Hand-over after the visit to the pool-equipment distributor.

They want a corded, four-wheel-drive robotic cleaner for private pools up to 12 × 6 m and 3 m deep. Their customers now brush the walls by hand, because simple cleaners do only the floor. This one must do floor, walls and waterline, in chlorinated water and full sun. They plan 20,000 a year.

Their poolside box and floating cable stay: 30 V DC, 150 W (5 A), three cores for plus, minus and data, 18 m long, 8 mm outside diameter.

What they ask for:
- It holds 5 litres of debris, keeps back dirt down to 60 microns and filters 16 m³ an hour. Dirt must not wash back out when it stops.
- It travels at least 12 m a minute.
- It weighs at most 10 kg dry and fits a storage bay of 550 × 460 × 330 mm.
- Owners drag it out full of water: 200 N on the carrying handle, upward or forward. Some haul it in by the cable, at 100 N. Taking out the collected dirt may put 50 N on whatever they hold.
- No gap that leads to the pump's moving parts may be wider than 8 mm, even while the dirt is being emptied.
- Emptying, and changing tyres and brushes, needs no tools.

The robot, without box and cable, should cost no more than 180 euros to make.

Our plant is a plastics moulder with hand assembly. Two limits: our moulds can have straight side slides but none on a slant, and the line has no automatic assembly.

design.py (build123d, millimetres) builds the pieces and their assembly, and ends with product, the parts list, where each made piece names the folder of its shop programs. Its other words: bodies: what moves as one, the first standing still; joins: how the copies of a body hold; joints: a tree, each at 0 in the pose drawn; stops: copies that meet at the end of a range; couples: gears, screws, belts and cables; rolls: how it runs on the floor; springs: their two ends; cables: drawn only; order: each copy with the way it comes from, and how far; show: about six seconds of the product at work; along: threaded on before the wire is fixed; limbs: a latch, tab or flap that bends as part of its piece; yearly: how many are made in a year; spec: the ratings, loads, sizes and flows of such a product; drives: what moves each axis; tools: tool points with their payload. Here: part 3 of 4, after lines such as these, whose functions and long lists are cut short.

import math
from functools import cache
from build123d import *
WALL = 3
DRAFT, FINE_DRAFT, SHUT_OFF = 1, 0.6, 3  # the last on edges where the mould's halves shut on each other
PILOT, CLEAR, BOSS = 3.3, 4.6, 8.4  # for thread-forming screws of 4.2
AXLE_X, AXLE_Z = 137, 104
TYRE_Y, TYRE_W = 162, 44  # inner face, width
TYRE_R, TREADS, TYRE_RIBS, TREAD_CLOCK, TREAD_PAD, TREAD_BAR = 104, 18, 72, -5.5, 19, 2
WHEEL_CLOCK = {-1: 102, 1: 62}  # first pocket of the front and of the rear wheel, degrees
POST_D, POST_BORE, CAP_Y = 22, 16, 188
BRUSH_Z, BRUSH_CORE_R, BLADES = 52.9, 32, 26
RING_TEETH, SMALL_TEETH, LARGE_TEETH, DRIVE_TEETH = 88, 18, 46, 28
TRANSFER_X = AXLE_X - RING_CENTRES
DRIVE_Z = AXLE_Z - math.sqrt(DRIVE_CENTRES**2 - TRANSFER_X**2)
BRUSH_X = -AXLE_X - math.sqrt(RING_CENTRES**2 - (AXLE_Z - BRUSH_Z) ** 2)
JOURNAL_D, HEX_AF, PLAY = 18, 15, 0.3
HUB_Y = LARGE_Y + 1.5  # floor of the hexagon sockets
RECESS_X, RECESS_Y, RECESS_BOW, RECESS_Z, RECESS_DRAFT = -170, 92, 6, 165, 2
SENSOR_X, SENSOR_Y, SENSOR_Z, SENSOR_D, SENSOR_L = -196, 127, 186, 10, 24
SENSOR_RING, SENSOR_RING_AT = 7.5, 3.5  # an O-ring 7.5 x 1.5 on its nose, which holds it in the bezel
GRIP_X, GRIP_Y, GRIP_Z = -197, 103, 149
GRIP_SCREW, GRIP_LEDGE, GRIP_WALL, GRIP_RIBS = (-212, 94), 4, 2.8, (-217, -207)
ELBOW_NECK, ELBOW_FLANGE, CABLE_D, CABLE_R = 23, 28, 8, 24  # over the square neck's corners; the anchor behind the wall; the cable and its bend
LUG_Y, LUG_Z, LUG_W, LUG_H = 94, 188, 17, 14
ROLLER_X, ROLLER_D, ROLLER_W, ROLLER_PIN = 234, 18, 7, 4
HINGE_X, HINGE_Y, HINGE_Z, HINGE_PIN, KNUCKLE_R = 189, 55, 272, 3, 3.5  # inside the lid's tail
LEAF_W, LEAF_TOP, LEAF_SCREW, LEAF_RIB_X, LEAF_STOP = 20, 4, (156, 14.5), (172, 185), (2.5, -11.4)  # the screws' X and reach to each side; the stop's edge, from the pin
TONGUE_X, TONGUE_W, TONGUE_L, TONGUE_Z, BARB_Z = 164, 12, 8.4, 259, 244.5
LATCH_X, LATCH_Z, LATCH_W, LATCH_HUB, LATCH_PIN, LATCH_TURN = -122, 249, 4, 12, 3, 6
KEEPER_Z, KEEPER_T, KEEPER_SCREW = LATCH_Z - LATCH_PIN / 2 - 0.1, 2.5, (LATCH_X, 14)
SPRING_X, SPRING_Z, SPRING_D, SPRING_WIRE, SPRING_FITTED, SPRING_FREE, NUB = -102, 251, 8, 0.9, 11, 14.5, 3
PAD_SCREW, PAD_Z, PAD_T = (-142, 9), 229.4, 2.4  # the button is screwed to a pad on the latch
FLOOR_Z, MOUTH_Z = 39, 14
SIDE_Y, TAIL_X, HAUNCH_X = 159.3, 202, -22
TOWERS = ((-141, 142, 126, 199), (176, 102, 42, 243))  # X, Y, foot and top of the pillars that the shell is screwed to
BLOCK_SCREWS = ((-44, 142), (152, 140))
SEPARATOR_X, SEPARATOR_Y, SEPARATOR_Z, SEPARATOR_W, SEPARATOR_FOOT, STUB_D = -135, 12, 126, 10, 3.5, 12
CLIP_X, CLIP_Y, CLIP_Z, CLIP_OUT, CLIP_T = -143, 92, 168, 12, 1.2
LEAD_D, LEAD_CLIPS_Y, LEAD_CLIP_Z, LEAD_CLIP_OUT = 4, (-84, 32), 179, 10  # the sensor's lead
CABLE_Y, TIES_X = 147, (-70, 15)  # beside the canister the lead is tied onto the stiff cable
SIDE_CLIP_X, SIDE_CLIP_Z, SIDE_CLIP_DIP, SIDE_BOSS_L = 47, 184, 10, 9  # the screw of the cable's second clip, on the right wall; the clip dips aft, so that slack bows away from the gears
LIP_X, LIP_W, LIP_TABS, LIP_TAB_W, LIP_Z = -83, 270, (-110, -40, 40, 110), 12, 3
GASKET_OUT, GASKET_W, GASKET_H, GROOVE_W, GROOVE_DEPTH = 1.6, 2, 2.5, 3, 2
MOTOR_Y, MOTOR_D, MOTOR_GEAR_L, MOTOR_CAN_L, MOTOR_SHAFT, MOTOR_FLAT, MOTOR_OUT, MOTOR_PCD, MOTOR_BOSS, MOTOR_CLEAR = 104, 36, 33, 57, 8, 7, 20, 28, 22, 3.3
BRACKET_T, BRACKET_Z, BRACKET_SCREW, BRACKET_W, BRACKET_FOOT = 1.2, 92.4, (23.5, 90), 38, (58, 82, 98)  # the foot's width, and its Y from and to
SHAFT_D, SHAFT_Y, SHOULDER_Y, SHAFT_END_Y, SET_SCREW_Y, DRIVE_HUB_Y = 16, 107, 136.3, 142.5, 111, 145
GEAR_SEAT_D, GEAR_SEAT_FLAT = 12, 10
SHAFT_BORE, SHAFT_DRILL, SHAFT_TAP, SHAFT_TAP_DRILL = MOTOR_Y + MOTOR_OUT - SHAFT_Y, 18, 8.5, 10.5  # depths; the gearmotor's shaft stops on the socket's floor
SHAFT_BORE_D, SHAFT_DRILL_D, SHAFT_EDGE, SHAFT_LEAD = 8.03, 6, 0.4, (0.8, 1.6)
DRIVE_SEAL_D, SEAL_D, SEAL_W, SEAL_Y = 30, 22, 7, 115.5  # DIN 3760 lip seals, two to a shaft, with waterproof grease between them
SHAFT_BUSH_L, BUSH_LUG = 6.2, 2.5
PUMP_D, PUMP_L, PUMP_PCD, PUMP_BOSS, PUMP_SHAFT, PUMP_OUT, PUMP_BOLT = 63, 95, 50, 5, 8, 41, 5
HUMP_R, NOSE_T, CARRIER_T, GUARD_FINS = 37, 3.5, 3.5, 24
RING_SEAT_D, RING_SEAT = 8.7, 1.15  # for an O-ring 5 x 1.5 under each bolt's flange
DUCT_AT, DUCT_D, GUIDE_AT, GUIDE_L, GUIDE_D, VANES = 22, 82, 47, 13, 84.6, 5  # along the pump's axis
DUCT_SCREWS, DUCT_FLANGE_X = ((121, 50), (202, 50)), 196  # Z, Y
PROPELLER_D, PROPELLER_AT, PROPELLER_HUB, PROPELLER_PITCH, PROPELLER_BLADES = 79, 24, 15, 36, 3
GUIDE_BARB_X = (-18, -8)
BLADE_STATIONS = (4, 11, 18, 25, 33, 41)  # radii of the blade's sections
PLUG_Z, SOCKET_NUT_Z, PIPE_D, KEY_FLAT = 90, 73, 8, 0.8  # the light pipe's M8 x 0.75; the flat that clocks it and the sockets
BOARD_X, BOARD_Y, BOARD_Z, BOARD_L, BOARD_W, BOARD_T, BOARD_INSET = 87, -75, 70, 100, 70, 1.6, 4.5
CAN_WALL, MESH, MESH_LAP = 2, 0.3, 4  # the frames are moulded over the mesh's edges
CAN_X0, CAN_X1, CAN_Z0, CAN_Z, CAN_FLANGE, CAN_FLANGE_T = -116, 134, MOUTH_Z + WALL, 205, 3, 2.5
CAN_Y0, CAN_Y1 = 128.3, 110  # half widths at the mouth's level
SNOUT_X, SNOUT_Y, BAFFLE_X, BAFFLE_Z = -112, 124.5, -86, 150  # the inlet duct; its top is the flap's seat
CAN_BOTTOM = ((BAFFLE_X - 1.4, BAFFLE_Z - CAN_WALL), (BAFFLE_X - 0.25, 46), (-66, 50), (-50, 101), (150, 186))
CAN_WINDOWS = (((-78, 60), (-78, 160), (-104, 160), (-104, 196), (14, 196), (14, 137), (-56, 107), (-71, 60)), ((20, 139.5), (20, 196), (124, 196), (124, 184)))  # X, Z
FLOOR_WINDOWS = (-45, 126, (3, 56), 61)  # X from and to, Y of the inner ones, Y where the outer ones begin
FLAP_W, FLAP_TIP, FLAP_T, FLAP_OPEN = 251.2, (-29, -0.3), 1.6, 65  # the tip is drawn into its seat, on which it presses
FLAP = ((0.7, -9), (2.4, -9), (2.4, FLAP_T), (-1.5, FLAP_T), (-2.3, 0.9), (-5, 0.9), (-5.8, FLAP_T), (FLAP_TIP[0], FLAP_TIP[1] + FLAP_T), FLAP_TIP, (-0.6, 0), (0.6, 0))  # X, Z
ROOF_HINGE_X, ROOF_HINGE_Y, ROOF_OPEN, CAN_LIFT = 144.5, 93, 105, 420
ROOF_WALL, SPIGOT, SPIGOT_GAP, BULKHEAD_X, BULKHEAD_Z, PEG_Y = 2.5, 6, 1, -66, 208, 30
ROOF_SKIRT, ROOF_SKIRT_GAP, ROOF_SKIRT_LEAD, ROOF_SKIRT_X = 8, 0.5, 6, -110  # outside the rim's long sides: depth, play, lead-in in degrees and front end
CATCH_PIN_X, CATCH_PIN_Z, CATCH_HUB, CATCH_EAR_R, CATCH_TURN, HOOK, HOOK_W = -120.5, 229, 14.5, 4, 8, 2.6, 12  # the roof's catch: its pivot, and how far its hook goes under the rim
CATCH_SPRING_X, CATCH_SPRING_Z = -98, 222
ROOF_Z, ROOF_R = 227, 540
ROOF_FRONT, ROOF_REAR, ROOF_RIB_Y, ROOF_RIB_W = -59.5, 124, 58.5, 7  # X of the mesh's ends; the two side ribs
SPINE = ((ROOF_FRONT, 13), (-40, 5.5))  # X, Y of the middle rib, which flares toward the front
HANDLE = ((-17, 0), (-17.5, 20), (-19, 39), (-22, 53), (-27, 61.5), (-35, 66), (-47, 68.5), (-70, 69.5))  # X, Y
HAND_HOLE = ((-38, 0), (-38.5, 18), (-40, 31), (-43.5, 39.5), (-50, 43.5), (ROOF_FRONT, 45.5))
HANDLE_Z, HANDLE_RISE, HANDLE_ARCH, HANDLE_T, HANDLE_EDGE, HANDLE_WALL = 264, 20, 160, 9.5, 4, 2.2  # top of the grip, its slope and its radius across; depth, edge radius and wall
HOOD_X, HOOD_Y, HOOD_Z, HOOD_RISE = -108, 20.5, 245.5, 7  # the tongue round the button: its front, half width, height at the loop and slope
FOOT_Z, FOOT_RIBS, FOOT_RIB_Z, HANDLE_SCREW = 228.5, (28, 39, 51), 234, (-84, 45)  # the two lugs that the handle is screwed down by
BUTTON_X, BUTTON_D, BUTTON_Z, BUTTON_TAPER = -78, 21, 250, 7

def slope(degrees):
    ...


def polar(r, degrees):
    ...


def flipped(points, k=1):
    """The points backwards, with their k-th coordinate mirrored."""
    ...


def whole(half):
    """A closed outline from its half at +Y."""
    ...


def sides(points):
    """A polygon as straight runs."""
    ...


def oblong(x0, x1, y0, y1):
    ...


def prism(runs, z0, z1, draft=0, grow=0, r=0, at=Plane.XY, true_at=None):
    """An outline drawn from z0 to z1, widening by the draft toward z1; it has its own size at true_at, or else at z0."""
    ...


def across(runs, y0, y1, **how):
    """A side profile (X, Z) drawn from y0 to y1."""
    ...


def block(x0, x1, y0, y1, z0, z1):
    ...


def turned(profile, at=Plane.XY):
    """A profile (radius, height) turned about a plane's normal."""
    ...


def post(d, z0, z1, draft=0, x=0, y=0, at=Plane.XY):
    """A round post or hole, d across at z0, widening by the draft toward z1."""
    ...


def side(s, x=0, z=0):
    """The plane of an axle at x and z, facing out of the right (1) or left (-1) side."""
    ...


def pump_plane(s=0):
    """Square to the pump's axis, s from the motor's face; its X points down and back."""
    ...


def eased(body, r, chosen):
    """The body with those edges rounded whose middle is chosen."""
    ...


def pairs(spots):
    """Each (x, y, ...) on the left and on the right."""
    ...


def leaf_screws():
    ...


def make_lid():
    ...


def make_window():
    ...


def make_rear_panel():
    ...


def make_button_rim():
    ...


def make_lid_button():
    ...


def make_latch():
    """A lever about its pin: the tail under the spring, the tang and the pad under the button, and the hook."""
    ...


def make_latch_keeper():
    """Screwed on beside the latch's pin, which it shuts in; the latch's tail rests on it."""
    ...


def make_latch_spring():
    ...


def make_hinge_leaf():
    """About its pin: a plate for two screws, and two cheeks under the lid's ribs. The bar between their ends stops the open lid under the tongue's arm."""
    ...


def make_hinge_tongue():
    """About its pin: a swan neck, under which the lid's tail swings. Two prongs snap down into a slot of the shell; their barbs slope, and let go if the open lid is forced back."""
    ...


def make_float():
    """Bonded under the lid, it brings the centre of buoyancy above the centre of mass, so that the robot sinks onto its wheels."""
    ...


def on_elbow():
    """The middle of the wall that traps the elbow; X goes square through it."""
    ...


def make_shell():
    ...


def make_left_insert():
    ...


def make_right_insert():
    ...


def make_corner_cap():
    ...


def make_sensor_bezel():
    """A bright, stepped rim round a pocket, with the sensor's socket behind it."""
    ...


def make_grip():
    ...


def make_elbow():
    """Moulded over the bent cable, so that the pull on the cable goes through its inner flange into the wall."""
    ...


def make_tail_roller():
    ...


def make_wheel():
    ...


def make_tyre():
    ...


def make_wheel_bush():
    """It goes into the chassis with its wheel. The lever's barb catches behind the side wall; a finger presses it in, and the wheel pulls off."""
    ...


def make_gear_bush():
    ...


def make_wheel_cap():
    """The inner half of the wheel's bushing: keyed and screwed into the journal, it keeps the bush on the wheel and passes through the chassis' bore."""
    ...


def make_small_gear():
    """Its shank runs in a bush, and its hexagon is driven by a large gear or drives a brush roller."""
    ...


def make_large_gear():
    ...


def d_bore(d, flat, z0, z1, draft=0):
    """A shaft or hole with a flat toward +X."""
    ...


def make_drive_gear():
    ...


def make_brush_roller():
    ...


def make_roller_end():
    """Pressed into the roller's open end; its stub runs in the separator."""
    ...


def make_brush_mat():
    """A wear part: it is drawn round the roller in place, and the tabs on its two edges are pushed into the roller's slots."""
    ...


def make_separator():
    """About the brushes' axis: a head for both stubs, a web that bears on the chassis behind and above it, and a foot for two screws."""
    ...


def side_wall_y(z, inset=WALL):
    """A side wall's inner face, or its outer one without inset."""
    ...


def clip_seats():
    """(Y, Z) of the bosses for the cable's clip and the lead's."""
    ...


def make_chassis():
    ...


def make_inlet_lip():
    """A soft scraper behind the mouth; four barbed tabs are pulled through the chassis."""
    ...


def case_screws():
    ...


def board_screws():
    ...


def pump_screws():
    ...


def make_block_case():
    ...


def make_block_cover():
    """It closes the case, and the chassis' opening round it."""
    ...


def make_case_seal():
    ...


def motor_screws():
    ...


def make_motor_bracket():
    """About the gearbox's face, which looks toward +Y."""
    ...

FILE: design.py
@cache
def make_output_shaft():
    """From its inner end: a socket for the gearmotor's shaft, the seals' journal and the drive gear's seat. The seals go on last, over the lead-in at the gear's end."""
    shoulder, end, r, seat = SHOULDER_Y - SHAFT_Y, SHAFT_END_Y - SHAFT_Y, SHAFT_D / 2, GEAR_SEAT_D / 2
    bore, drill, edge = SHAFT_BORE_D / 2, SHAFT_DRILL_D / 2, SHAFT_EDGE
    with BuildPart() as shaft:
        with BuildSketch(Plane.XZ):
            Polygon((bore, 0), (r - edge, 0), (r, edge), (r, shoulder - SHAFT_LEAD[1]), (r - SHAFT_LEAD[0], shoulder), (seat, shoulder), (seat, end - edge), (seat - edge, end), (2, end), (2, end - SHAFT_TAP), (1.65, end - SHAFT_TAP),
                    (1.65, end - SHAFT_TAP_DRILL), (0, end - SHAFT_TAP_DRILL - 1.65 * slope(20)), (0, SHAFT_DRILL + drill * slope(20)), (drill, SHAFT_DRILL), (drill, SHAFT_BORE), (bore, SHAFT_BORE), align=None)
        revolve(axis=Axis.Z)
        add(block(GEAR_SEAT_FLAT - seat, r, -r, r, shoulder, end + 1), mode=Mode.SUBTRACT)
        add(post(4, 0, r + 1, 0, 0, SET_SCREW_Y - SHAFT_Y, Plane.YZ), mode=Mode.SUBTRACT)  # M4 for the set screw
    return shaft.part


@cache
def make_shaft_bush():
    """Outside the lip seals, it takes the drive gear's load off them."""
    r, bore, end = DRIVE_SEAL_D / 2 - 0.35, SHAFT_D / 2 + 0.1, SHAFT_BUSH_L
    with BuildPart() as part:
        add(turned([(bore + 0.4, 0), (r - 0.5, 0), (r, 0.8), (r, end), (r - 1.8, end), (r - 2, 2.6), (bore + 2.4, 2.6), (bore + 2.2, end), (bore + 0.5, end), (bore, end - 0.6), (bore, 0.4)]))
        add(block(r - 1, r + 2.8, -1.5, 1.5, end - BUSH_LUG, end))
        with PolarLocations(r - 0.3, 6, 30):
            add(turned([(0, 0.8), (0.2, 0.8), (0.6, 2), (0.6, end), (0, end)]))
    return part.part


def carrier_end():
    return PUMP_BOSS + 0.2 + 2 * SEAL_W


@cache
def make_seal_carrier():
    """On the case's nose, centred by the pump motor's boss; it holds two lip seals and the O-rings. A ring of fins keeps fingers from the propeller while the canister is out."""
    face, top, end, r = NOSE_T, NOSE_T + CARRIER_T, carrier_end(), SEAL_D / 2
    with BuildPart() as carrier:
        add(turned([(0, face), (30.2, face), (30.2, face + 1.5), (32.9, face + 1.5), (32.9, face), (HUMP_R - 1, face), (HUMP_R - 1.04, top), (r + 3.2, top), (r + 2.8, end + 2), (0, end + 2)]))
        add(turned([(0, face), (r + 0.4, face), (r + 0.02, face + 0.6), (r + 0.02, PUMP_BOSS), (r, PUMP_BOSS + 0.2), (r, end), (0, end)]), mode=Mode.SUBTRACT)  # the seals' seat is 22 H8, without draft
        add(post(PUMP_SHAFT + 1, end - 1, end + 3), mode=Mode.SUBTRACT)
        with PolarLocations(0, GUARD_FINS, 180 / GUARD_FINS):
            add(prism(oblong(HUMP_R - 5.2, HUMP_R - 1.1, -0.9, 0.9), top, DUCT_AT - 1.5, -DRAFT))
        with Locations(*[(x, y, top) for x, y in pump_screws()]):
            CounterBoreHole((PUMP_BOLT + 0.3) / 2, RING_SEAT_D / 2, RING_SEAT)
    return carrier.part


@cache
def make_guard_ring():
    """Welded onto the ends of the carrier's fins, it leaves 6.6 mm to the duct's lip. The pump's bolts pass through it."""
    r = HUMP_R - 1.6
    with BuildPart() as ring:
        add(turned([(r - 3.2, 0), (r, 0), (r, 1.5), (r - 3.2, 1.5)]))
    return ring.part


def blade_section(r, grow=0):
    """(Y, Z) of the leading and the trailing edge of a blade's middle line, r from the axis."""
    half = 4 + 0.42 * r + grow
    rise = half * PROPELLER_PITCH / (2 * math.pi * max(r, 11))
    return (-half, 9 - rise), (half, 9 + rise)


@cache
def make_propeller():
    """From the hub's lower face. It is pushed onto the shaft's flat."""
    deep, sections = PUMP_OUT - PROPELLER_AT, []
    for r in BLADE_STATIONS:
        (y0, z0), (y1, z1) = blade_section(r)
        sections.append(Wire.make_polygon([(r, y0, z0 - 0.6), (r, 0, 7.6), (r, y1, z1 - 0.6), (r, y1, z1 + 0.6), (r, 0, 10.4), (r, y0, z0 + 0.6)]))
    blade = Solid.make_loft(sections) & post(PROPELLER_D, 0, 20)
    with BuildPart() as propeller:
        add(turned([(0, 0), (PROPELLER_HUB / 2 - 0.3, 0), (PROPELLER_HUB / 2, 9), (PROPELLER_HUB / 2 - 0.4, deep), (5, deep + 2.6), (2, deep + 3), (0, deep + 3)]))
        with PolarLocations(0, PROPELLER_BLADES, 1e-3):
            add(blade)
        add([post(PUMP_SHAFT + 0.1, deep - 7, -1, DRAFT), d_bore(PUMP_SHAFT - 0.06, PUMP_SHAFT - 1.06, deep - 8, deep)], mode=Mode.SUBTRACT)
    return propeller.part


def tail_wall_x(z):
    """The inner face of the chassis' tail."""
    return TAIL_X - WALL + slope(DRAFT) * (z - RECESS_Z)


def duct_flange(x0=DUCT_FLANGE_X):
    """All between the flange's front and the tail wall, in the pump's coordinates."""
    return pump_plane().to_local_coords(across(sides([(x0, 60), (tail_wall_x(60), 60), (tail_wall_x(260), 260), (x0, 260)]), -100, 100))


def duct_screws():
    """Where the flange's screws stand, in the pump's coordinates."""
    return [pump_plane().to_local_coords(Vector(DUCT_FLANGE_X + 1.4, y, z)) for z, y in pairs(DUCT_SCREWS)]


def duct_windows():
    """For the flow guide's barbs."""
    return [block(GUIDE_BARB_X[0] - 0.4, GUIDE_BARB_X[1] + 0.4, s * 36, s * 100, GUIDE_AT + GUIDE_L - 4.5, GUIDE_AT + GUIDE_L + 0.2) for s in (-1, 1)]


@cache
def make_pump_duct():
    """In the pump's coordinates: the propeller's shroud, with a slanting flange on the chassis' tail."""
    r, g, grow = DUCT_D / 2, GUIDE_D / 2, lambda s: slope(FINE_DRAFT) * (s - GUIDE_AT)
    with BuildPart() as duct:
        shroud, flange = post(DUCT_D + 7, DUCT_AT, 130, FINE_DRAFT) & duct_flange(100), prism(oblong(-53, 53, -58, 58), 40, 140, r=14) & duct_flange()
        add(eased(shroud + flange, WALL / 2, lambda p: math.hypot(p.X, p.Y) < r + 5 and abs(pump_plane().from_local_coords(p).X - DUCT_FLANGE_X) < 0.01))
        add(turned([(0, DUCT_AT - 1), (r + 2.2, DUCT_AT - 1), (r + 0.25, DUCT_AT + 3), (r, GUIDE_AT), (g, GUIDE_AT), (g + grow(135), 135), (0, 135)]), mode=Mode.SUBTRACT)
        add(duct_windows(), mode=Mode.SUBTRACT)
        with BuildSketch(Plane.XY.offset(40)):
            with Locations(*[(p.X, p.Y) for p in duct_screws()]):
                SlotOverall(5.8, CLEAR)
        extrude(amount=100, mode=Mode.SUBTRACT)
    return duct.part


@cache
def make_flow_guide():
    """From its seat in the duct: a sleeve whose vanes straighten the jet. Between two vanes it springs, and there its barbs catch in the duct."""
    g = GUIDE_D / 2 - 0.1
    with BuildPart() as guide:
        add(turned([(g - 1.6, 0), (g, 0), (g + slope(FINE_DRAFT) * GUIDE_L, GUIDE_L), (g - 1.4, GUIDE_L)]))
        add((turned([(g - 1, GUIDE_L - 4), (g, GUIDE_L - 4), (g + 0.9, GUIDE_L - 0.6), (g + 0.9, GUIDE_L), (g - 1, GUIDE_L)]) & block(*GUIDE_BARB_X, -60, 60, 0, 20)).solids())
        add(post(BOSS + 1, GUIDE_L, 0, FINE_DRAFT))
        with PolarLocations(0, VANES, 1e-3):
            add(prism(oblong(3, g - 0.8, -0.7, 0.7), GUIDE_L, 0, FINE_DRAFT))
        add(post(PILOT - 0.1, 0, GUIDE_L, FINE_DRAFT), mode=Mode.SUBTRACT)
    return guide.part


@cache
def make_outlet_screen():
    r = GUIDE_D / 2 - 0.2
    with BuildPart() as screen:
        with BuildSketch():
            for ring in (r - 8 * k for k in range(5)):  # slots of 6.4 stop a child's finger
                Circle(ring)
                Circle(ring - 1.6, mode=Mode.SUBTRACT)
            Circle(5.5)
            with PolarLocations(r / 2 + 1, 2 * VANES):
                Rectangle(r - 4, 1.6)
            Circle(CLEAR / 2, mode=Mode.SUBTRACT)
        extrude(amount=WALL)
    return screen.part

@cache
def make_control_board():
    with BuildPart() as board:
        with BuildSketch():
            Rectangle(BOARD_L, BOARD_W)
            with Locations(*board_screws()):
                Circle(1.6, mode=Mode.SUBTRACT)
        extrude(amount=BOARD_T)
    return board.part




def can_plan():
    return sides(whole([(CAN_X0, CAN_Y0), (CAN_X1, CAN_Y1)]))


def can_rim():
    """How much the canister has widened at its rim."""
    return slope(DRAFT) * (CAN_Z - CAN_Z0)


def can_half(x):
    return CAN_Y0 + (CAN_Y1 - CAN_Y0) * (x - CAN_X0) / (CAN_X1 - CAN_X0)


def snout_plan():
    return oblong(SNOUT_X, BAFFLE_X, -SNOUT_Y, SNOUT_Y)


def can_bin(inset=0):
    profile = sides([(-140, CAN_BOTTOM[0][1]), *CAN_BOTTOM, (150, 230), (-140, 230)])
    return prism(can_plan(), CAN_Z0, CAN_Z + bool(inset), DRAFT, -inset, 7 - inset) & across(profile, -150, 150, grow=-inset)


def can_snout(inset=0):
    """It is narrower than the bin, which leaves a ledge all round its top."""
    return prism(snout_plan(), CAN_Z0 - bool(inset), BAFFLE_Z + bool(inset) - 0.5, FINE_DRAFT, -inset, 3.5 - inset, true_at=CAN_Z0)


def can_side(s):
    """Where a side mesh lies, flush in the wall's inner face; X runs aft and Y up."""
    along = Vector(CAN_X1 - CAN_X0, s * (CAN_Y1 - CAN_Y0), 0).normalized()
    out = Vector(-along.Y * s, along.X * s, 0)
    up = (out * slope(DRAFT) + Vector(0, 0, 1)).normalized()
    return Plane(Vector(CAN_X0, s * CAN_Y0, CAN_Z0) - out * CAN_WALL, along, along.cross(up)).offset(-MESH * (s > 0))


def can_floor():
    """Where the floor mesh lies, flush in the slanting floor; from its knee."""
    (x0, z0), (x1, z1) = CAN_BOTTOM[-2:]
    along = Vector(x1 - x0, 0, z1 - z0).normalized()
    return Plane((x0, 0, z0), along, (-along.Z, 0, along.X)).offset(CAN_WALL - MESH)


def floor_windows():
    """Four windows between three ribs, seen from above."""
    x0, x1, inner, outer = FLOOR_WINDOWS
    return [sides([(x0, s * a), (x1, s * a), (x1, s * (b or can_half(x1) - 6)), (x0, s * (b or can_half(x0) - 6))]) for s in (-1, 1) for a, b in (inner, (outer, None))]


def side_mesh_outline():
    return [(x - CAN_X0, z - CAN_Z0) for x, z in ((-82, 56), (-68, 56), (-53, 104), (128, 181), (128, 200), (-108, 200), (-108, 156), (-82, 156))]


def floor_mesh_outline():
    return [(2, -121), (196, -109), (196, 109), (2, 121)]


def knuckle(profile, y0, y1):
    """A side profile about the roof's hinge, drafted both ways from the rim."""
    limits = [prism(oblong(-20, 20, y0, y1), 0, z, -DRAFT) for z in (-9, 9)]
    return Pos(ROOF_HINGE_X, 0, CAN_Z) * (limits[0].fuse(limits[1]) & across(sides(profile), y0 - 1, y1 + 1).fuse(post(2 * KNUCKLE_R, y0 - 1, y1 + 1, at=side(1))))


def gusset(y, high):
    """From a knuckle to the rear wall, above the rim or below it: the open roof leans on them."""
    foot, tip = CAN_Z + math.copysign(1, high), CAN_Z + high
    profile = sides([(CAN_X1 - 2, foot), (ROOF_HINGE_X + 0.5, foot), (ROOF_HINGE_X + 0.5, CAN_Z + math.copysign(3, high)), (CAN_X1 + (2 if high < 0 else -1), tip), (CAN_X1 - 2, tip)])
    return across(profile, y - 2, y + 2) & prism(oblong(CAN_X1 - 5, ROOF_HINGE_X + 5, y - 1, y + 1), foot, tip, -FINE_DRAFT)


def hinge_bore(d, s):
    return post(d, ROOF_HINGE_Y - LEAF_W, ROOF_HINGE_Y + LEAF_W, at=side(s, ROOF_HINGE_X, CAN_Z))


@cache
def make_canister():
    nib = [tuple(Vector(polar(r, 180 - ROOF_OPEN)) + Vector(polar(CAN_WALL, 90 - ROOF_OPEN)))[:2] for r in (7, 1)]  # it stops the open roof
    lug = [(-8.5, 0), (-8.5, -3), (0, -3), (6.2, 0), (5.8, nib[0][1]), *nib, (0, 0)]
    with BuildPart() as canister:
        add([can_bin(), can_snout()])
        add(prism(can_plan(), CAN_Z - CAN_FLANGE_T, CAN_Z, 0, can_rim() + CAN_FLANGE, 7 + CAN_FLANGE))  # it stiffens the rim; the roof lies on it, and its catch goes under it
        add([knuckle(lug, s * ROOF_HINGE_Y - TONGUE_W / 2, s * ROOF_HINGE_Y + TONGUE_W / 2) for s in (-1, 1)])
        add([gusset(s * ROOF_HINGE_Y + out, -23) for s in (-1, 1) for out in (-4.5, 4.5)])
        add([can_bin(CAN_WALL), can_snout(CAN_WALL)], mode=Mode.SUBTRACT)
        add([across(sides(window), s * 100, s * 140, r=3) for window in CAN_WINDOWS for s in (-1, 1)], mode=Mode.SUBTRACT)
        add([prism(window, 90, 200, r=4) for window in floor_windows()], mode=Mode.SUBTRACT)
        add([prism(sides(side_mesh_outline()), -0.2 * (s < 0), MESH + 0.2 * (s > 0), at=can_side(s)) for s in (-1, 1)], mode=Mode.SUBTRACT)
        add(prism(sides(floor_mesh_outline()), 0, MESH + 0.2, at=can_floor()), mode=Mode.SUBTRACT)
        add([hinge_bore(HINGE_PIN, s) for s in (-1, 1)], mode=Mode.SUBTRACT)
    return canister.part


@cache
def make_side_mesh():
    with BuildPart() as mesh:
        with BuildSketch():
            Polygon(*side_mesh_outline(), align=None)
        extrude(amount=MESH)
    return mesh.part


@cache
def make_floor_mesh():
    with BuildPart() as mesh:
        with BuildSketch():
            Polygon(*floor_mesh_outline(), align=None)
        extrude(amount=MESH)
    return mesh.part


def roof(inset=0):
    return post(2 * (ROOF_R - inset), -150, 170, 0, 0, ROOF_Z - ROOF_R, Plane.YZ).rotate(Axis((0, 0, ROOF_Z - ROOF_R), (1, 0, 0)), -90)


def roof_windows():
    """Four long panes between three ribs, seen from above."""
    x0, x1, near, far = ROOF_FRONT, ROOF_REAR, ROOF_RIB_Y - ROOF_RIB_W / 2, ROOF_RIB_Y + ROOF_RIB_W / 2
    half = [[*SPINE, (x1, SPINE[-1][1]), (x1, near), (x0, near)], [(x0, far), (x1, far), (x1, can_half(x1) - 8), (x0, can_half(x0) - 8)]]
    return [sides(window) for points in half for window in (points, flipped(points))]


def roof_mesh_outline():
    x0, x1 = ROOF_FRONT - MESH_LAP, ROOF_REAR + MESH_LAP
    return whole([(x0, can_half(ROOF_FRONT) - 4.5), *((x, can_half(x) - 4.5) for x in (ROOF_FRONT, x1))])


def roof_mesh_room(thick):
    return (roof(ROOF_WALL - MESH) - roof(ROOF_WALL - MESH + thick)) & prism(sides(roof_mesh_outline()), 200, 250)


@cache
def make_roof_mesh():
    with BuildPart() as mesh:
        add(roof_mesh_room(MESH))
    return mesh.part


def roof_body(inset=0):
    """The arch on its walls."""
    walls = prism(can_plan(), CAN_Z - SPIGOT - bool(inset), ROOF_Z + 1, -DRAFT, can_rim() - CAN_WALL - SPIGOT_GAP - inset, 6 - inset, true_at=CAN_Z)
    return eased(walls & roof(inset), 3.3 - 0.85 * inset, lambda p: p.Z > CAN_Z + 3 and abs(math.hypot(p.Y, p.Z - ROOF_Z + ROOF_R) - ROOF_R + inset) < 0.01)


def roof_flange():
    """A skirt hangs from each long side. As the mesh clogs, the canister's rim bows out against it and shuts the joint."""
    out, wider, foot = can_rim() + CAN_FLANGE, ROOF_SKIRT_GAP + CAN_WALL, CAN_Z - ROOF_SKIRT
    plan = sides(whole([(CAN_X0, CAN_Y0 + wider), (CAN_X1, CAN_Y1 + wider)]))
    room = eased(prism(can_plan(), CAN_Z, foot - 1, ROOF_SKIRT_LEAD, out + ROOF_SKIRT_GAP), ROOF_SKIRT_GAP, lambda p: p.Z > CAN_Z - 0.01)
    length = across(sides([(ROOF_SKIRT_X, CAN_Z), (ROOF_SKIRT_X + ROOF_SKIRT, foot), (CAN_X1 - 5, foot), (CAN_X1 - 5, CAN_Z)]), -150, 150)
    skirts = (prism(plan, CAN_Z, foot, -DRAFT, out) & length) - room
    return prism(plan, CAN_Z, CAN_Z + CAN_WALL, 0, out, 7 + CAN_FLANGE).fuse(*skirts.solids())


def roof_rim():
    """The flange that lies on the canister, with the spigot below it and the wall's foot above it, both blended in."""
    inner, top = can_rim() - CAN_WALL - SPIGOT_GAP, CAN_Z + CAN_WALL
    rim = roof_flange().fuse(prism(can_plan(), CAN_Z, CAN_Z - SPIGOT, -4, inner, 6), roof_body() & block(-150, 170, -150, 150, top, ROOF_Z + 1)).clean()
    at_wall = lambda p: CAN_X0 - 2 < p.X < CAN_X1 + 2 and abs(p.Y) < can_half(p.X) + 2
    rim = eased(rim, SPIGOT_GAP, lambda p: min(abs(p.Z - CAN_Z), abs(p.Z - top)) < 0.01 and at_wall(p))
    return rim - across(sides([(CAN_X1 - 6, CAN_Z), (CAN_X1 - 20, CAN_Z - SPIGOT - 1), (170, CAN_Z - SPIGOT - 1), (170, CAN_Z)]), -150, 150)  # spigot and skirts swing clear at the tail


def roof_ribs():
    """Under the front of the arch: a bulkhead and two webs carry the handle's screw bosses, and a cup holds the catch's spring."""
    (x, y), top = HANDLE_SCREW, ROOF_Z + 1
    ribs = [prism(oblong(BULKHEAD_X - 0.6, BULKHEAD_X + 0.6, -140, 140), BULKHEAD_Z, top, FINE_DRAFT), post(SPRING_D + 4.6, CATCH_SPRING_Z - 2, top, DRAFT, CATCH_SPRING_X)]
    for s in (-1, 1):
        ribs += [prism(oblong(CAN_X0, BULKHEAD_X, s * y - 0.6, s * y + 0.6), BULKHEAD_Z + 3, top, FINE_DRAFT), post(BOSS, FOOT_Z - 17, top, FINE_DRAFT, x, s * y)]
    return ribs


def catch_ear(s):
    """On the roof's front wall, beside the catch's hub."""
    x, z, r, y = CATCH_PIN_X, CATCH_PIN_Z, CATCH_EAR_R, (CATCH_HUB + 0.4) / 2
    profile = sides([(x - r - 0.4, CAN_Z), (CAN_X0 + 1, CAN_Z), (CAN_X0 + 1, ROOF_Z - 3), (CAN_X0 + 6, ROOF_Z - 1), (x + 0.6 * r, z + 0.7 * r), (x - r + 0.1, z)])
    ear = across(profile, 0, s * 20) + post(2 * r, 0, 20, at=side(s, x, z))
    return ear & prism(oblong(-140, -100, s * y, s * (y + 2.7)), CAN_Z, z + r + 1, -FINE_DRAFT)


def catch_bore(s):
    return post(LATCH_PIN + PLAY, CATCH_HUB / 2 - 1, LEAF_W, at=side(s, CATCH_PIN_X, CATCH_PIN_Z))


def roof_top(y):
    return ROOF_Z - ROOF_R + math.sqrt(ROOF_R**2 - y**2)


@cache
def make_filter_support():
    """The canister's arched roof, hinged at its tail and caught at its front. A spigot inside the rim holds the canister's walls out, and two skirts hold them in."""
    cheek, seat = [(-11, 0), (0, 0), (0, 3), (-11, 3)], roof_top(HANDLE_SCREW[1])
    with BuildPart() as support:
        add(roof_rim())
        add([knuckle(cheek, *sorted((y + s * (TONGUE_W / 2 + 0.25), y + s * LEAF_W / 2))) for y in (-ROOF_HINGE_Y, ROOF_HINGE_Y) for s in (-1, 1)])
        add([gusset(s * ROOF_HINGE_Y + out, 13) for s in (-1, 1) for out in (-8, 8)])
        add([catch_ear(s) for s in (-1, 1)])
        add([post(4.6, CATCH_PIN_Z + CATCH_EAR_R, ROOF_Z - 2, DRAFT, BULKHEAD_X + 1.2, s * PEG_Y) for s in (-1, 1)])  # pegs in the handle's front bar; one takes the gate
        add(roof_body(ROOF_WALL).cut(*roof_ribs()), mode=Mode.SUBTRACT)
        add(post(SPRING_D + 0.8, CATCH_SPRING_Z, ROOF_Z + 1, DRAFT, CATCH_SPRING_X), mode=Mode.SUBTRACT)
        for x, y in pairs([HANDLE_SCREW]):
            add([post(7.2, seat - 1.4, seat + 1, 10, x, y), post(PILOT - 0.1, FOOT_Z - 15, seat, FINE_DRAFT, x, y)], mode=Mode.SUBTRACT)
        add([prism(window, 208, 250, r=2) for window in roof_windows()], mode=Mode.SUBTRACT)
        add(roof_mesh_room(MESH + 0.2), mode=Mode.SUBTRACT)
        add([bore for s in (-1, 1) for bore in (hinge_bore(HINGE_PIN + PLAY, s), catch_bore(s))], mode=Mode.SUBTRACT)
    return support.part


def crown_plane(x, z, rise):
    """The axis of a surface that is arched across and rises toward the tail through (x, z)."""
    c, h = polar(1, rise)
    return Plane((x + HANDLE_ARCH * h, 0, z - HANDLE_ARCH * c), (h, 0, -c), (c, 0, h))


def crowned(plan, axis, inset, edge):
    """An upright body under such a surface, with its upper edges rounded."""
    top = lambda p: abs(math.hypot(*tuple(axis.to_local_coords(p))[:2]) - HANDLE_ARCH + inset) < 0.01
    return eased(plan & post(2 * (HANDLE_ARCH - inset), -150, 100, at=axis), edge - inset, top)


def grip_axis():
    return crown_plane(HANDLE[0][0], HANDLE_Z, HANDLE_RISE)


def handle_body(inset=0):
    """The D-shaped loop and the tongue ahead of it, from below the roof."""
    shape, foot = lambda half: [[*flipped(half[1:]), *half]], ROOF_Z - 15 - inset
    loop = prism(shape(HANDLE), foot, HANDLE_Z + 2, -DRAFT, -inset, 6 - inset, true_at=HOOD_Z) - prism(shape(HAND_HOLE), foot - 1, HANDLE_Z + 3, DRAFT, inset, 4 + inset, true_at=HOOD_Z)
    hood = prism(oblong(HOOD_X, HANDLE[-1][0] + 6 + inset, -HOOD_Y, HOOD_Y), foot, HANDLE_Z, -DRAFT, -inset, 5.5 - inset, true_at=ROOF_Z)
    return crowned(loop, grip_axis(), inset, HANDLE_EDGE) + crowned(hood, crown_plane(HANDLE[-1][0], HOOD_Z, HOOD_RISE), inset, HANDLE_EDGE - 0.5)


def under_handle():
    """The roof, and the fingers' room between it and the grip."""
    behind = across(sides([(ROOF_FRONT - 1, ROOF_Z - 15), (ROOF_FRONT + 25, HANDLE_Z + 10), (60, HANDLE_Z + 40), (60, ROOF_Z - 15)]), -120, 120)
    return [roof(), post(2 * (HANDLE_ARCH - HANDLE_T), -150, 100, at=grip_axis()) & behind]


def handle_lug(s):
    """A foot beside the tongue, with three ribs; its spigot sits in the roof, round the screw."""
    root, (x, y), seat = HANDLE[-1][0] + 1, HANDLE_SCREW, roof_top(HANDLE_SCREW[1])
    foot = prism(oblong(HOOD_X, root + 4, s * (HOOD_Y - 6), s * (FOOT_RIBS[-1] + 2)), ROOF_Z - 6, FOOT_Z, -DRAFT, r=4, true_at=seat)
    web = across(sides([(HOOD_X + 4, FOOT_Z - 1), (root + 2, FOOT_Z - 1), (root + 2, FOOT_RIB_Z), (x - 3, FOOT_RIB_Z), (HOOD_X + 4, FOOT_Z + 1)]), -60, 60)
    return [foot, *(web & prism(oblong(HOOD_X, root + 4, s * at - 1, s * at + 1), FOOT_Z - 1, FOOT_RIB_Z, -DRAFT) for at in FOOT_RIBS)]


def catch_slot():
    """In the tongue's front wall."""
    return prism(oblong(HOOD_X - 2, HOOD_X + 5, -LATCH_W / 2 - 0.6, LATCH_W / 2 + 0.6), HOOD_Z - 7.5, ROOF_Z - 1, 4)


@cache
def make_canister_handle():
    """A rounded D-loop, hollow from below, that rises toward the tail over the mesh. The catch's button stands in its tongue, between two lugs."""
    (x, y), seat, front = HANDLE_SCREW, roof_top(HANDLE_SCREW[1]), HANDLE[-1][0]
    webs = [prism(oblong(front, ROOF_FRONT if at < FOOT_RIBS[-1] else ROOF_FRONT + 22, s * at - 0.6, s * at + 0.6), ROOF_Z - 20, HANDLE_Z, 0.5, true_at=ROOF_Z) for at in FOOT_RIBS[1:] for s in (-1, 1)]
    with BuildPart() as handle:
        add(handle_body())
        add([part for s in (-1, 1) for part in handle_lug(s)])
        add(handle_body(HANDLE_WALL).cut(*webs), mode=Mode.SUBTRACT)
        for cut in (*under_handle(), catch_slot(), post(BUTTON_D + 2, HOOD_Z - 8, HANDLE_Z, 0, BUTTON_X)):
            add(cut, mode=Mode.SUBTRACT)
        add([post(6.9, seat - 1.2, seat + 1, 10, x, s * y) for s in (-1, 1)])
        add([post(CLEAR, seat - 2, FOOT_Z + 1, 0, x, s * y) for s in (-1, 1)], mode=Mode.SUBTRACT)
    return handle.part


def button_foot():
    """How high the button's rim stands: pressed, it stops on the roof."""
    reach, (c, h) = BUTTON_X + BUTTON_D / 2 + 1 - CATCH_PIN_X, polar(1, CATCH_TURN)
    return CATCH_PIN_Z + (ROOF_Z - CATCH_PIN_Z + reach * h) / c


def button_room():
    top = BUTTON_Z - 2.6
    return post(BUTTON_D - 2.8, button_foot() - 1, top, -BUTTON_TAPER, BUTTON_X)


@cache
def make_roof_catch():
    """A bell crank with a round button. A press swings its hook from under the canister's rim; the hook's ramp lets the roof be pushed shut."""
    x, z, rim, foot, seat = CATCH_PIN_X, CATCH_PIN_Z, CAN_X0 - can_rim() - CAN_FLANGE, button_foot(), CATCH_SPRING_Z + SPRING_FITTED
    hook, r, lean = CAN_Z - CAN_FLANGE_T - 0.2, BUTTON_D / 2 + 1, slope(BUTTON_TAPER) * (BUTTON_Z - button_foot())
    arm = [(BUTTON_X - r + 2, foot), (BUTTON_X - r + 2.4, HOOD_Z - 5.8), (HOOD_X - 6, HOOD_Z - 8.6), (x - 3.4, z + 2), (rim - 5, z - 8), (rim - 5, hook - 2), (rim - 0.3, hook - 2), (rim - 0.3, CAN_Z + 0.3),
           (rim, CAN_Z + 0.6), (rim, CAN_Z + CAN_WALL + 1), (x + 2, z - 3), (x + 6, z + 1.6), (CATCH_SPRING_X - 6, seat),
           (CATCH_SPRING_X - 2, seat), (CATCH_SPRING_X - 2, seat - 2), (CATCH_SPRING_X + 2, seat - 2), (CATCH_SPRING_X + 2, seat), (CATCH_SPRING_X + 5, seat)]
    barb = [(rim - 4.6, hook - 7), (rim - 1.4, hook - 7), (rim + HOOK, hook - 0.8), (rim + HOOK, hook), (rim - 4.6, hook)]
    with BuildPart() as catch:
        with BuildSketch(Plane.XZ):
            Polygon(*arm, align=None)
        extrude(amount=LATCH_W / 2, both=True)
        with BuildSketch(Plane.XZ):
            with Locations((x, z)):
                Circle(CATCH_EAR_R - 0.2)
        extrude(amount=CATCH_HUB / 2, both=True, taper=DRAFT)
        add([across(sides(barb), 0, s * HOOK_W / 2, draft=-FINE_DRAFT) for s in (-1, 1)])
        with BuildSketch(Plane.XZ):
            with BuildLine():
                Polyline((0, BUTTON_Z), (0, foot), (r, foot), (r - lean + 0.2, BUTTON_Z - 1.8))
                RadiusArc((r - lean + 0.2, BUTTON_Z - 1.8), (r - lean - 1.2, BUTTON_Z - 0.5), -1.5)
                Line((r - lean - 1.2, BUTTON_Z - 0.5), (0, BUTTON_Z))
            make_face()
        add(Pos(BUTTON_X, 0) * revolve(axis=Axis.Z, mode=Mode.PRIVATE))
        add([button_room(), post(LATCH_PIN, -CATCH_HUB, CATCH_HUB, at=side(1, x, z))], mode=Mode.SUBTRACT)
    return catch.part


@cache
def make_inlet_flap():
    """About the duct's rear edge, to which its leg is welded. The flow lifts the blade; at rest it lies on the ledge round the duct and keeps the dirt in."""
    with BuildPart() as flap:
        with BuildSketch(Plane.XZ):
            Polygon(*FLAP, align=None)
        extrude(amount=FLAP_W / 2, both=True)
    return flap.part


# ---------------------------------------------------------------- Bought parts


@cache
def make_screw(d, length, tapping=True):
    """A cross-head pan screw, from the face under its head."""
    r, high, point = (0.95 if tapping else 1) * d if d != 3 else 2.8, (0.83 if tapping else 0.78) * d, 0.8 * d if tapping else 0.45
    with BuildPart() as screw:
        add(turned([(0, -length), (0.1 * d if tapping else d / 2 - point, -length), (d / 2, point - length), (d / 2, 0), (r, 0), (r, 0.5 * high), (0.62 * r, high), (0, high)]))
        with Locations((0, 0, high)):
            Box(r, 0.2 * d, high, mode=Mode.SUBTRACT)
            Box(0.2 * d, r, high, mode=Mode.SUBTRACT)
    return screw.part


@cache
def make_ring(inner, outer, high):
    with BuildPart() as ring:
        with BuildSketch():
            Circle(outer / 2)
            Circle(inner / 2, mode=Mode.SUBTRACT)
        extrude(amount=high)
    return ring.part


@cache
def make_nut(d, flats, high):
    with BuildPart() as nut:
        with BuildSketch():
            RegularPolygon(flats / 2, 6, major_radius=False)
            Circle(d / 2, mode=Mode.SUBTRACT)
        extrude(amount=high)
        add(turned([(0, 0), (flats / 2, 0), (0.58 * flats, 0.062 * flats), (0.58 * flats, high - 0.062 * flats), (flats / 2, high), (0, high)]), mode=Mode.INTERSECT)
    return nut.part


def make_light_pipe():
    """From the face under its head, which has a groove for an O-ring; a flat keeps it from turning with its nut."""
    r, top = PIPE_D / 2, BOARD_Z - BOARD_T - 2 - FLOOR_Z + WALL
    with BuildPart() as pipe:
        add(turned([(0, -3), (6.5, -3), (7.5, -2), (7.5, 0), (6.3, 0), (6.3, -1.15), (4.4, -1.15), (4.4, 0), (r, 0), (r, 9), (2.5, 10), (2.5, top), (0, top)]))
        add(block(r - KEY_FLAT, r, -r, r, 0, top), mode=Mode.SUBTRACT)
    return pipe.part


@cache
def make_pin(d, length):
    with BuildPart() as pin:
        Cylinder(d / 2, length, align=(Align.CENTER, Align.CENTER, Align.MIN))
        chamfer(pin.edges().filter_by(GeomType.CIRCLE), 0.3)
    return pin.part


@cache
def make_set_screw():
    with BuildPart() as screw:
        Cylinder(2, 5, align=(Align.CENTER, Align.CENTER, Align.MAX))
        chamfer(screw.edges().group_by(Axis.Z)[0], 0.45)
        with BuildSketch():
            RegularPolygon(1, 6, major_radius=False)
        extrude(amount=-2, mode=Mode.SUBTRACT)
    return screw.part


@cache
def make_o_ring(bore, cord):
    with BuildPart() as ring:
        Torus((bore + cord) / 2, cord / 2)
    return ring.part


@cache
def make_lip_seal(d, outer):
    """DIN 3760 type A, its sprung lip toward +Z."""
    r, h, w = d / 2, (outer - d) / 2, SEAL_W
    ring = [(0.93, 0), (1, 0.1), (1, 0.9), (0.93, 1), (0.76, 1), (0.72, 0.95), (0.72, 0.28)]
    lip = [(0.3, 0.28), (0.25, 0.42), (0.3, 0.56), (0.4, 0.62), (0.4, 0.72), (0.36, 0.88), (0.23, 0.95), (0, 0.72), (0.205, 0.28), (0.22, 0)]
    with BuildPart() as seal:
        add(turned([*((r + a * h, b * w) for a, b in ring), *((r + a * w, b * w) for a, b in lip)]))
    return seal.part


@cache
def make_gearmotor():
    """From the gearbox's face: planetary head, can and terminals."""
    end = -MOTOR_GEAR_L - MOTOR_CAN_L
    r = MOTOR_D / 2
    with BuildPart() as motor:
        add(turned([(0, end - 2), (5.7, end - 2), (5.7, end), (r - 1, end), (r - 0.1, end + 1), (r - 0.1, -MOTOR_GEAR_L - 0.5), (r - 0.5, -MOTOR_GEAR_L), (r, -MOTOR_GEAR_L + 0.5), (r, -0.4), (r - 0.4, 0), (MOTOR_BOSS / 2, 0), (MOTOR_BOSS / 2, 2.5), (0, 2.5)]))
        with Locations(*motor_screws()):
            Cylinder(1.5, 14, mode=Mode.SUBTRACT)
        Cylinder(MOTOR_SHAFT / 2 + 0.1, 14, mode=Mode.SUBTRACT)
        with Locations((-12, 0, end - 2.5), (12, 0, end - 2.5)):
            Box(0.5, 3.2, 7)
    return motor.part


@cache
def make_gearmotor_shaft():
    with BuildPart() as shaft:
        add(post(MOTOR_SHAFT, -7, MOTOR_OUT))
        chamfer(shaft.edges().group_by(Axis.Z)[-1], 0.4)
        add(block(MOTOR_FLAT - MOTOR_SHAFT / 2, 9, -9, 9, MOTOR_OUT - 15, MOTOR_OUT + 1), mode=Mode.SUBTRACT)
    return shaft.part


@cache
def make_pump_motor():
    r = PUMP_D / 2
    with BuildPart() as motor:
        add(turned([(0, -PUMP_L), (r - 2, -PUMP_L), (r, 2 - PUMP_L), (r, 14 - PUMP_L), (r - 0.5, 14.5 - PUMP_L), (r, 15 - PUMP_L), (r, -11), (r - 0.5, -10.5), (r, -10), (r, -0.6), (r - 0.6, 0), (SEAL_D / 2, 0), (SEAL_D / 2, PUMP_BOSS), (0, PUMP_BOSS)]))
        with Locations(*pump_screws()):
            Cylinder(PUMP_BOLT / 2, 22, mode=Mode.SUBTRACT)
        Cylinder(PUMP_SHAFT / 2 + 0.1, 40, mode=Mode.SUBTRACT)
        with Locations((0, -20, -PUMP_L - 2), (0, 20, -PUMP_L - 2)):
            Box(4.8, 0.8, 8)
    return motor.part


@cache
def make_pump_shaft():
    with BuildPart() as shaft:
        add(post(PUMP_SHAFT, -20, PUMP_OUT))
        chamfer(shaft.edges().group_by(Axis.Z)[-1], 0.6)
        add(block(PUMP_SHAFT / 2 - 1, 9, -9, 9, PUMP_OUT - 12, PUMP_OUT + 1), mode=Mode.SUBTRACT)
    return shaft.part


@cache
def make_plug(d, out):
    """From the face of its flange: a keyed three-pole plug, moulded on its lead."""
    with BuildPart() as plug:
        with BuildSketch():
            SlotOverall(2 * out + 11, 11, rotation=90)
            Circle(d / 2 + 5)
            with Locations((0, -out), (0, out)):
                Circle(CLEAR / 2, mode=Mode.SUBTRACT)
        extrude(amount=4)
        add(turned([(0, -9), (d / 2 - 0.7, -9), (d / 2 - 0.1, -8), (d / 2 - 0.1, 0), (d / 2, 0), (d / 2, 4), (d / 2 + 0.5, 4), (d / 2 - 2, 20), (0, 20)]))
        add(d_bore(d - 7, d - 8, -16, -8))
        add(turned([(d / 2 + 0.2, 0), (d / 2 + 2.9, 0), (d / 2 + 2.9, 1.5), (d / 2 + 0.2, 1.5)]), mode=Mode.SUBTRACT)
    return plug.part


def socket_pins(thread):
    return [polar(0.29 * thread, 240 + 120 * k) for k in range(3)]


@cache
def make_socket(d, thread):
    """From the plug's face, with a thread for its nut, a flat that clocks it and three solder pins."""
    r = thread / 2
    with BuildPart() as socket:
        add(turned([(0, -24.5), (r - 0.5, -24.5), (r, -24), (r, -11), (d / 2 - 0.1, -11), (d / 2 - 0.1, -9), (0, -9)]))
        add([d_bore(d - 6.8, d - 7.8, -16.2, -8), block(r - KEY_FLAT, r, -r, r, -25, -11)], mode=Mode.SUBTRACT)
        with Locations(*[(x, y, -26) for x, y in socket_pins(thread)]):
            Cylinder(0.075 * thread, 5)
    return socket.part


@cache
def make_flange_bolt():
    """DIN 6921 M5 x 16, from the face under its flange."""
    r = PUMP_BOLT / 2
    with BuildPart() as bolt:
        with BuildSketch():
            RegularPolygon(4, 6, major_radius=False)
        extrude(amount=5.4)
        add(turned([(0, 0), (13, 0), (3.8, 5.4), (0, 5.4)]), mode=Mode.INTERSECT)
        add(turned([(0, -16), (r - 0.56, -16), (r, -15.2), (r, 0), (5.9, 0), (5.9, 1), (3.9, 1.85), (0, 1.85)]))
    return bolt.part


@cache
def make_sensor():
    """A potted pressure sensor, from its face, with a groove for an O-ring."""
    with BuildPart() as sensor:
        add(turned([(0, 1), (2, 1), (2, 0), (SENSOR_D / 2 - 0.5, 0), (SENSOR_D / 2, 0.5), (SENSOR_D / 2, 7), (8, 7), (8, SENSOR_L - 4), (3.5, SENSOR_L), (0, SENSOR_L)]))
        add(Pos(0, 0, SENSOR_RING_AT - 1) * make_ring(SENSOR_RING + 0.1, SENSOR_D + 1, 2), mode=Mode.SUBTRACT)
    return sensor.part


def make_cable_clip(d, out):
    """A nylon P-clip round a cable along Y; its screw stands at +X."""
    t, wide, end = CLIP_T, 10, out + 5
    r, bend, upper = (d + t) / 2, 1 + t / 2, 1.5 * t + 0.2  # to the middle of the band
    fall = math.degrees(math.asin((r + t / 2 - upper - bend) / (r + bend)))
    x = polar(r + bend, fall)[0]
    with BuildPart() as clip:
        with BuildLine(Plane.XZ) as path:
            Line((end, t / 2), (0, t / 2))
            CenterArc((0, r + t / 2), r, -90, -270 - fall)
            CenterArc((x, upper + bend), bend, 180 - fall, 90 + fall)
            Line((x, upper), (end, upper))
        with BuildSketch(Plane((end, 0, t / 2), (0, 1, 0), (-1, 0, 0))):
            Rectangle(wide, t)
        sweep(path=path.line)
        with Locations((out, 0)):
            Cylinder(2.2, 10, mode=Mode.SUBTRACT)
        fillet(clip.edges().filter_by(Axis.Z).group_by(Axis.X)[-1], 0.4 * wide)
    return clip.part


@cache
def make_cable_tie():
    """Drawn tight round the cable and the lead, which run along Y."""
    r, t, wide, head = (CABLE_D + LEAD_D) / 2 - 0.2, 1.3, 4.8, (8, 7.9, 5.6)
    with BuildPart() as tie:
        with Locations((-r - t / 2, 0, -r - head[2] / 2)):
            Box(*head)
            fillet(tie.edges().filter_by(Axis.Z), head[0] / 5)
            fillet(tie.faces().sort_by(Axis.Z)[0].edges(), t / 3)
            Box(2 * t, wide + 0.6, head[2], mode=Mode.SUBTRACT)
            Box(t, wide, head[2])  # the tail, cut flush
        with BuildSketch(Plane.XZ):
            for size, mode in ((r + t, Mode.ADD), (r, Mode.SUBTRACT)):
                Circle(size, mode=mode)
                Rectangle(size, size, align=Align.MAX, mode=mode)
        extrude(amount=wide / 2, both=True)
    return tie.part


# ---------------------------------------------------------------- Places


def clocks(s):
    """The angle of each gear on one side, so that all teeth mesh, with the set screw downward."""
    bearing = lambda x, z: math.degrees(math.atan2(-s * z, x))
    angles = {"drive": 90 * s}
    for e in (-1, 1):
        way, inward = bearing(e * TRANSFER_X, AXLE_Z - DRIVE_Z), 90 + 90 * e
        transfer = angles["transfer", e] = way + 180 + 180 / LARGE_TEETH - (angles["drive"] - way) * DRIVE_TEETH / LARGE_TEETH
        ring, pitch = inward + (transfer - inward) * SMALL_TEETH / RING_TEETH, 360 / RING_TEETH
        angles["wheel", e] = ring + pitch * round((-s * WHEEL_CLOCK[e] - ring) / pitch)
    way = bearing(BRUSH_X + AXLE_X, BRUSH_Z - AXLE_Z)
    angles["brush"] = way + (angles["wheel", -1] - way) * RING_TEETH / SMALL_TEETH
    return angles


def on_axle(s, x, z, y=0, angle=0):
    return side(s, x, z).location * Pos(0, 0, y) * Rot(0, 0, angle)


def on_wheel_bush(s, e):
    """Its lever lies toward the robot's end, clear of the gears."""
    return on_axle(s, e * AXLE_X, AXLE_Z, 0, 90 + 90 * e)


def on_pump(s=0, x=0, y=0):
    return pump_plane(s).location * Pos(x, y)


def on_side_clip():
    """Flat on the right wall, under the cable, which hangs below the screw."""
    return Pos(SIDE_CLIP_X, side_wall_y(SIDE_CLIP_Z), SIDE_CLIP_Z) * Rot(90 - FINE_DRAFT, 0, 90 - SIDE_CLIP_DIP) * Pos(-CLIP_OUT, 0)


def from_below(x, y, z):
    return Pos(x, y, z) * Rot(180, 0, 0)


if __name__ == "__main__":
    both, corners = (-1, 1), [(s, e) for s in (-1, 1) for e in (-1, 1)]  # left before right, front before rear
    wheels = [on_axle(s, e * AXLE_X, AXLE_Z, 0, clocks(s)["wheel", e]) for s, e in corners]
    transfers = [on_axle(s, e * TRANSFER_X, AXLE_Z, 0, clocks(s)["transfer", e]) for s, e in corners]
    brushes = [on_axle(s, BRUSH_X, BRUSH_Z, 0, clocks(s)["brush"]) for s in both]
    drives = [on_axle(s, 0, DRIVE_Z, 0, clocks(s)["drive"]) for s in both]
    motors = [on_axle(s, 0, DRIVE_Z, MOTOR_Y) for s in both]
    hinges = [Pos(HINGE_X, s * HINGE_Y, HINGE_Z) for s in both]
    out, flip, lying = lambda y: Pos(0, 0, y), Rot(180, 0, 0), Rot(90, 0, 0)
    screw, small_screw = make_screw(4.2, 13), make_screw(2.9, 9.5)
    assembly = Compound(children=[
        Pos() * make_chassis(),  # Chassis-1
        Pos(LIP_X, 0, MOUTH_Z) * make_inlet_lip(),  # Inlet lip-1
        Pos() * make_shell(),  # Shell-1
        Pos() * make_grip(),  # Grip-1
        Pos() * make_left_insert(),  # Left insert-1
        Pos() * make_right_insert(),  # Right insert-1
        Pos() * make_corner_cap(),  # Corner cap-1
        Pos() * make_sensor_bezel(),  # Sensor bezel-1
        Pos(SENSOR_X, -SENSOR_Y, SENSOR_Z) * Rot(0, 90, 0) * make_sensor(),  # Pressure sensor-1
        Pos(SENSOR_X + SENSOR_RING_AT, -SENSOR_Y, SENSOR_Z) * Rot(0, 90, 0) * make_o_ring(SENSOR_RING, 1.5),  # Sensor ring-1
        on_elbow() * make_elbow(),  # Cable elbow-1
        Pos(CLIP_X + CLIP_OUT, CLIP_Y, CLIP_Z) * Rot(0, 0, 180) * make_cable_clip(CABLE_D, CLIP_OUT),  # Cable clip-1
        on_side_clip() * make_cable_clip(CABLE_D, CLIP_OUT),  # Cable clip-2
        *[Pos(CLIP_X + LEAD_CLIP_OUT, y, LEAD_CLIP_Z) * Rot(0, 0, 180) * make_cable_clip(LEAD_D, LEAD_CLIP_OUT) for y in LEAD_CLIPS_Y],  # Lead clip
        *[Pos(CLIP_X, y, z + 2 * CLIP_T + 0.2) * screw for y, z in clip_seats()],  # Clip screw
        Pos(SIDE_CLIP_X, side_wall_y(SIDE_CLIP_Z) - 2 * CLIP_T - 0.2, SIDE_CLIP_Z) * lying * screw,  # Clip screw-4
        *[Pos(x, CABLE_Y, CLIP_Z + CLIP_T + (CABLE_D + LEAD_D) / 2) * Rot(0, 0, 90) * make_cable_tie() for x in TIES_X],  # Cable tie
        *[Pos(ROLLER_X, s * LUG_Y, LUG_Z) * lying * make_tail_roller() for s in both],  # Tail roller

        *[Pos(ROLLER_X, s * LUG_Y + 8, LUG_Z) * lying * make_pin(ROLLER_PIN, 16) for s in both],  # Roller pin
        *[from_below(x, y, GRIP_Z - GRIP_LEDGE) * screw for x, y in pairs([GRIP_SCREW])],  # Grip screw
        *[from_below(x, y, top - 2.88) * screw for x, y, _, top in pairs(TOWERS)],  # Shell screw
        Pos() * make_lid(),  # Lid-1
        Pos() * make_window(),  # Window-1
        Pos() * make_float(),  # Float-1
        Pos() * make_rear_panel(),  # Rear panel-1
        Pos() * make_button_rim(),  # Button rim-1
        Pos() * make_lid_button(),  # Lid button-1
        *[from_below(x, y, PAD_Z - PAD_T) * small_screw for x, y in pairs([PAD_SCREW])],  # Button screw
        Pos(LATCH_X, 0, LATCH_Z) * make_latch(),  # Latch-1
        Pos(LATCH_X, 10, LATCH_Z) * lying * make_pin(LATCH_PIN, 20),  # Latch pin-1
        Pos(SPRING_X, 0, SPRING_Z) * make_latch_spring(),  # Latch spring-1
        Pos(KEEPER_SCREW[0], 0, KEEPER_Z) * make_latch_keeper(),  # Latch keeper-1
        *[from_below(x, y, KEEPER_Z - KEEPER_T) * small_screw for x, y in pairs([KEEPER_SCREW])],  # Keeper screw
        *[at * make_hinge_leaf() for at in hinges],  # Hinge leaf
        *[at * make_hinge_tongue() for at in hinges],  # Hinge tongue
        *[at * lying * out(-LEAF_W / 2) * make_pin(HINGE_PIN, LEAF_W) for at in hinges],  # Hinge pin
        *[from_below(x, y, HINGE_Z - WALL) * screw for x, y in leaf_screws()],  # Leaf screw
        *[at * out(TYRE_Y) * make_wheel() for at in wheels],  # Wheel
        *[at * out(TYRE_Y) * Rot(0, 0, TREAD_CLOCK) * make_tyre() for at in wheels],  # Tyre
        *[on_wheel_bush(s, e) * make_wheel_bush() for s, e in corners],  # Wheel bush
        *[at * make_wheel_cap() for at in wheels],  # Wheel cap
        *[at * out(CAP_Y - 2.5) * flip * screw for at in wheels],  # Wheel screw
        *[at * make_gear_bush() for at in transfers + brushes],  # Gear bush
        *[at * make_small_gear() for at in transfers + brushes],  # Small gear
        *[at * out(HUB_Y + 2.5) * screw for at in transfers + brushes],  # Gear screw
        *[at * make_large_gear() for at in transfers],  # Large gear
        *[at * make_brush_roller() for at in brushes],  # Brush roller
        *[at * make_roller_end() for at in brushes],  # Roller end
        *[at * make_brush_mat() for at in brushes],  # Brush mat
        Pos(BRUSH_X, 0, BRUSH_Z) * make_separator(),  # Separator-1
        *[from_below(SEPARATOR_X, s * SEPARATOR_Y, SEPARATOR_Z - SEPARATOR_FOOT) * screw for s in both],  # Separator screw
        Pos() * make_block_case(),  # Block case-1
        Pos() * make_block_cover(),  # Block cover-1
        Pos(0, 0, FLOOR_Z + GROOVE_DEPTH - GASKET_H) * make_case_seal(),  # Case seal-1
        *[from_below(x, y, FLOOR_Z - WALL) * screw for x, y in case_screws()],  # Case screw
        *[from_below(x, y, FLOOR_Z - WALL) * screw for x, y in pairs(BLOCK_SCREWS)],  # Block screw
        *[at * make_gearmotor() for at in motors],  # Gearmotor
        *[at * out(MOTOR_Y) * make_gearmotor_shaft() for at in drives],  # Gearmotor shaft
        *[Pos(0, s * MOTOR_Y, DRIVE_Z) * Rot(0, 0, 90 - 90 * s) * make_motor_bracket() for s in both],  # Motor bracket
        *[at * Pos(x, y, BRACKET_T) * make_screw(3, 6, False) for at in motors for x, y in motor_screws()],  # Motor screw
        *[from_below(e * BRACKET_SCREW[0], s * BRACKET_SCREW[1], BRACKET_Z - BRACKET_T) * screw for s, e in corners],  # Bracket screw
        *[at * out(SHAFT_Y) * make_output_shaft() for at in drives],  # Output shaft
        *[at * Pos(MOTOR_FLAT - MOTOR_SHAFT / 2 + 5, 0, SET_SCREW_Y) * Rot(0, 90, 0) * make_set_screw() for at in drives],  # Set screw
        *[on_axle(s, 0, DRIVE_Z, SEAL_Y + k * SEAL_W) * make_lip_seal(SHAFT_D, DRIVE_SEAL_D) for s in both for k in (0, 1)],  # Drive seal
        *[on_axle(s, 0, DRIVE_Z, SEAL_Y + 2 * SEAL_W) * make_shaft_bush() for s in both],  # Shaft bush
        *[at * make_drive_gear() for at in drives],  # Drive gear
        *[at * out(DRIVE_HUB_Y) * make_ring(4.3, 9, 0.8) for at in drives],  # Drive washer
        *[at * out(DRIVE_HUB_Y + 0.8) * make_screw(4, 10, False) for at in drives],  # Drive screw
        on_pump() * make_pump_motor(),  # Pump motor-1
        on_pump() * make_pump_shaft(),  # Pump shaft-1
        on_pump() * make_seal_carrier(),  # Seal carrier-1
        on_pump(DUCT_AT - 1.5) * make_guard_ring(),  # Guard ring-1
        on_pump(NOSE_T + 0.75) * make_o_ring(61, 2),  # Carrier ring-1
        *[on_pump(carrier_end() - k * SEAL_W) * make_lip_seal(PUMP_SHAFT, SEAL_D) for k in (1, 2)],  # Pump seal
        *[on_pump(NOSE_T + CARRIER_T - RING_SEAT / 2, x, y) * make_o_ring(PUMP_BOLT, 1.5) for x, y in pump_screws()],  # Bolt ring
        *[on_pump(NOSE_T + CARRIER_T, x, y) * make_flange_bolt() for x, y in pump_screws()],  # Pump screw
        on_pump(PROPELLER_AT) * make_propeller(),  # Propeller-1
        on_pump() * make_pump_duct(),  # Pump duct-1
        *[Pos(DUCT_FLANGE_X, y, z) * Rot(0, -90, 0) * screw for z, y in pairs(DUCT_SCREWS)],  # Duct screw
        on_pump(GUIDE_AT) * make_flow_guide(),  # Flow guide-1
        on_pump(GUIDE_AT + GUIDE_L) * make_outlet_screen(),  # Outlet screen-1
        on_pump(GUIDE_AT + GUIDE_L + WALL) * screw,  # Screen screw-1
        from_below(BOARD_X, BOARD_Y, BOARD_Z) * make_control_board(),  # Control board-1
        *[from_below(BOARD_X + x, BOARD_Y + y, BOARD_Z - BOARD_T) * small_screw for x, y in board_screws()],  # Board screw
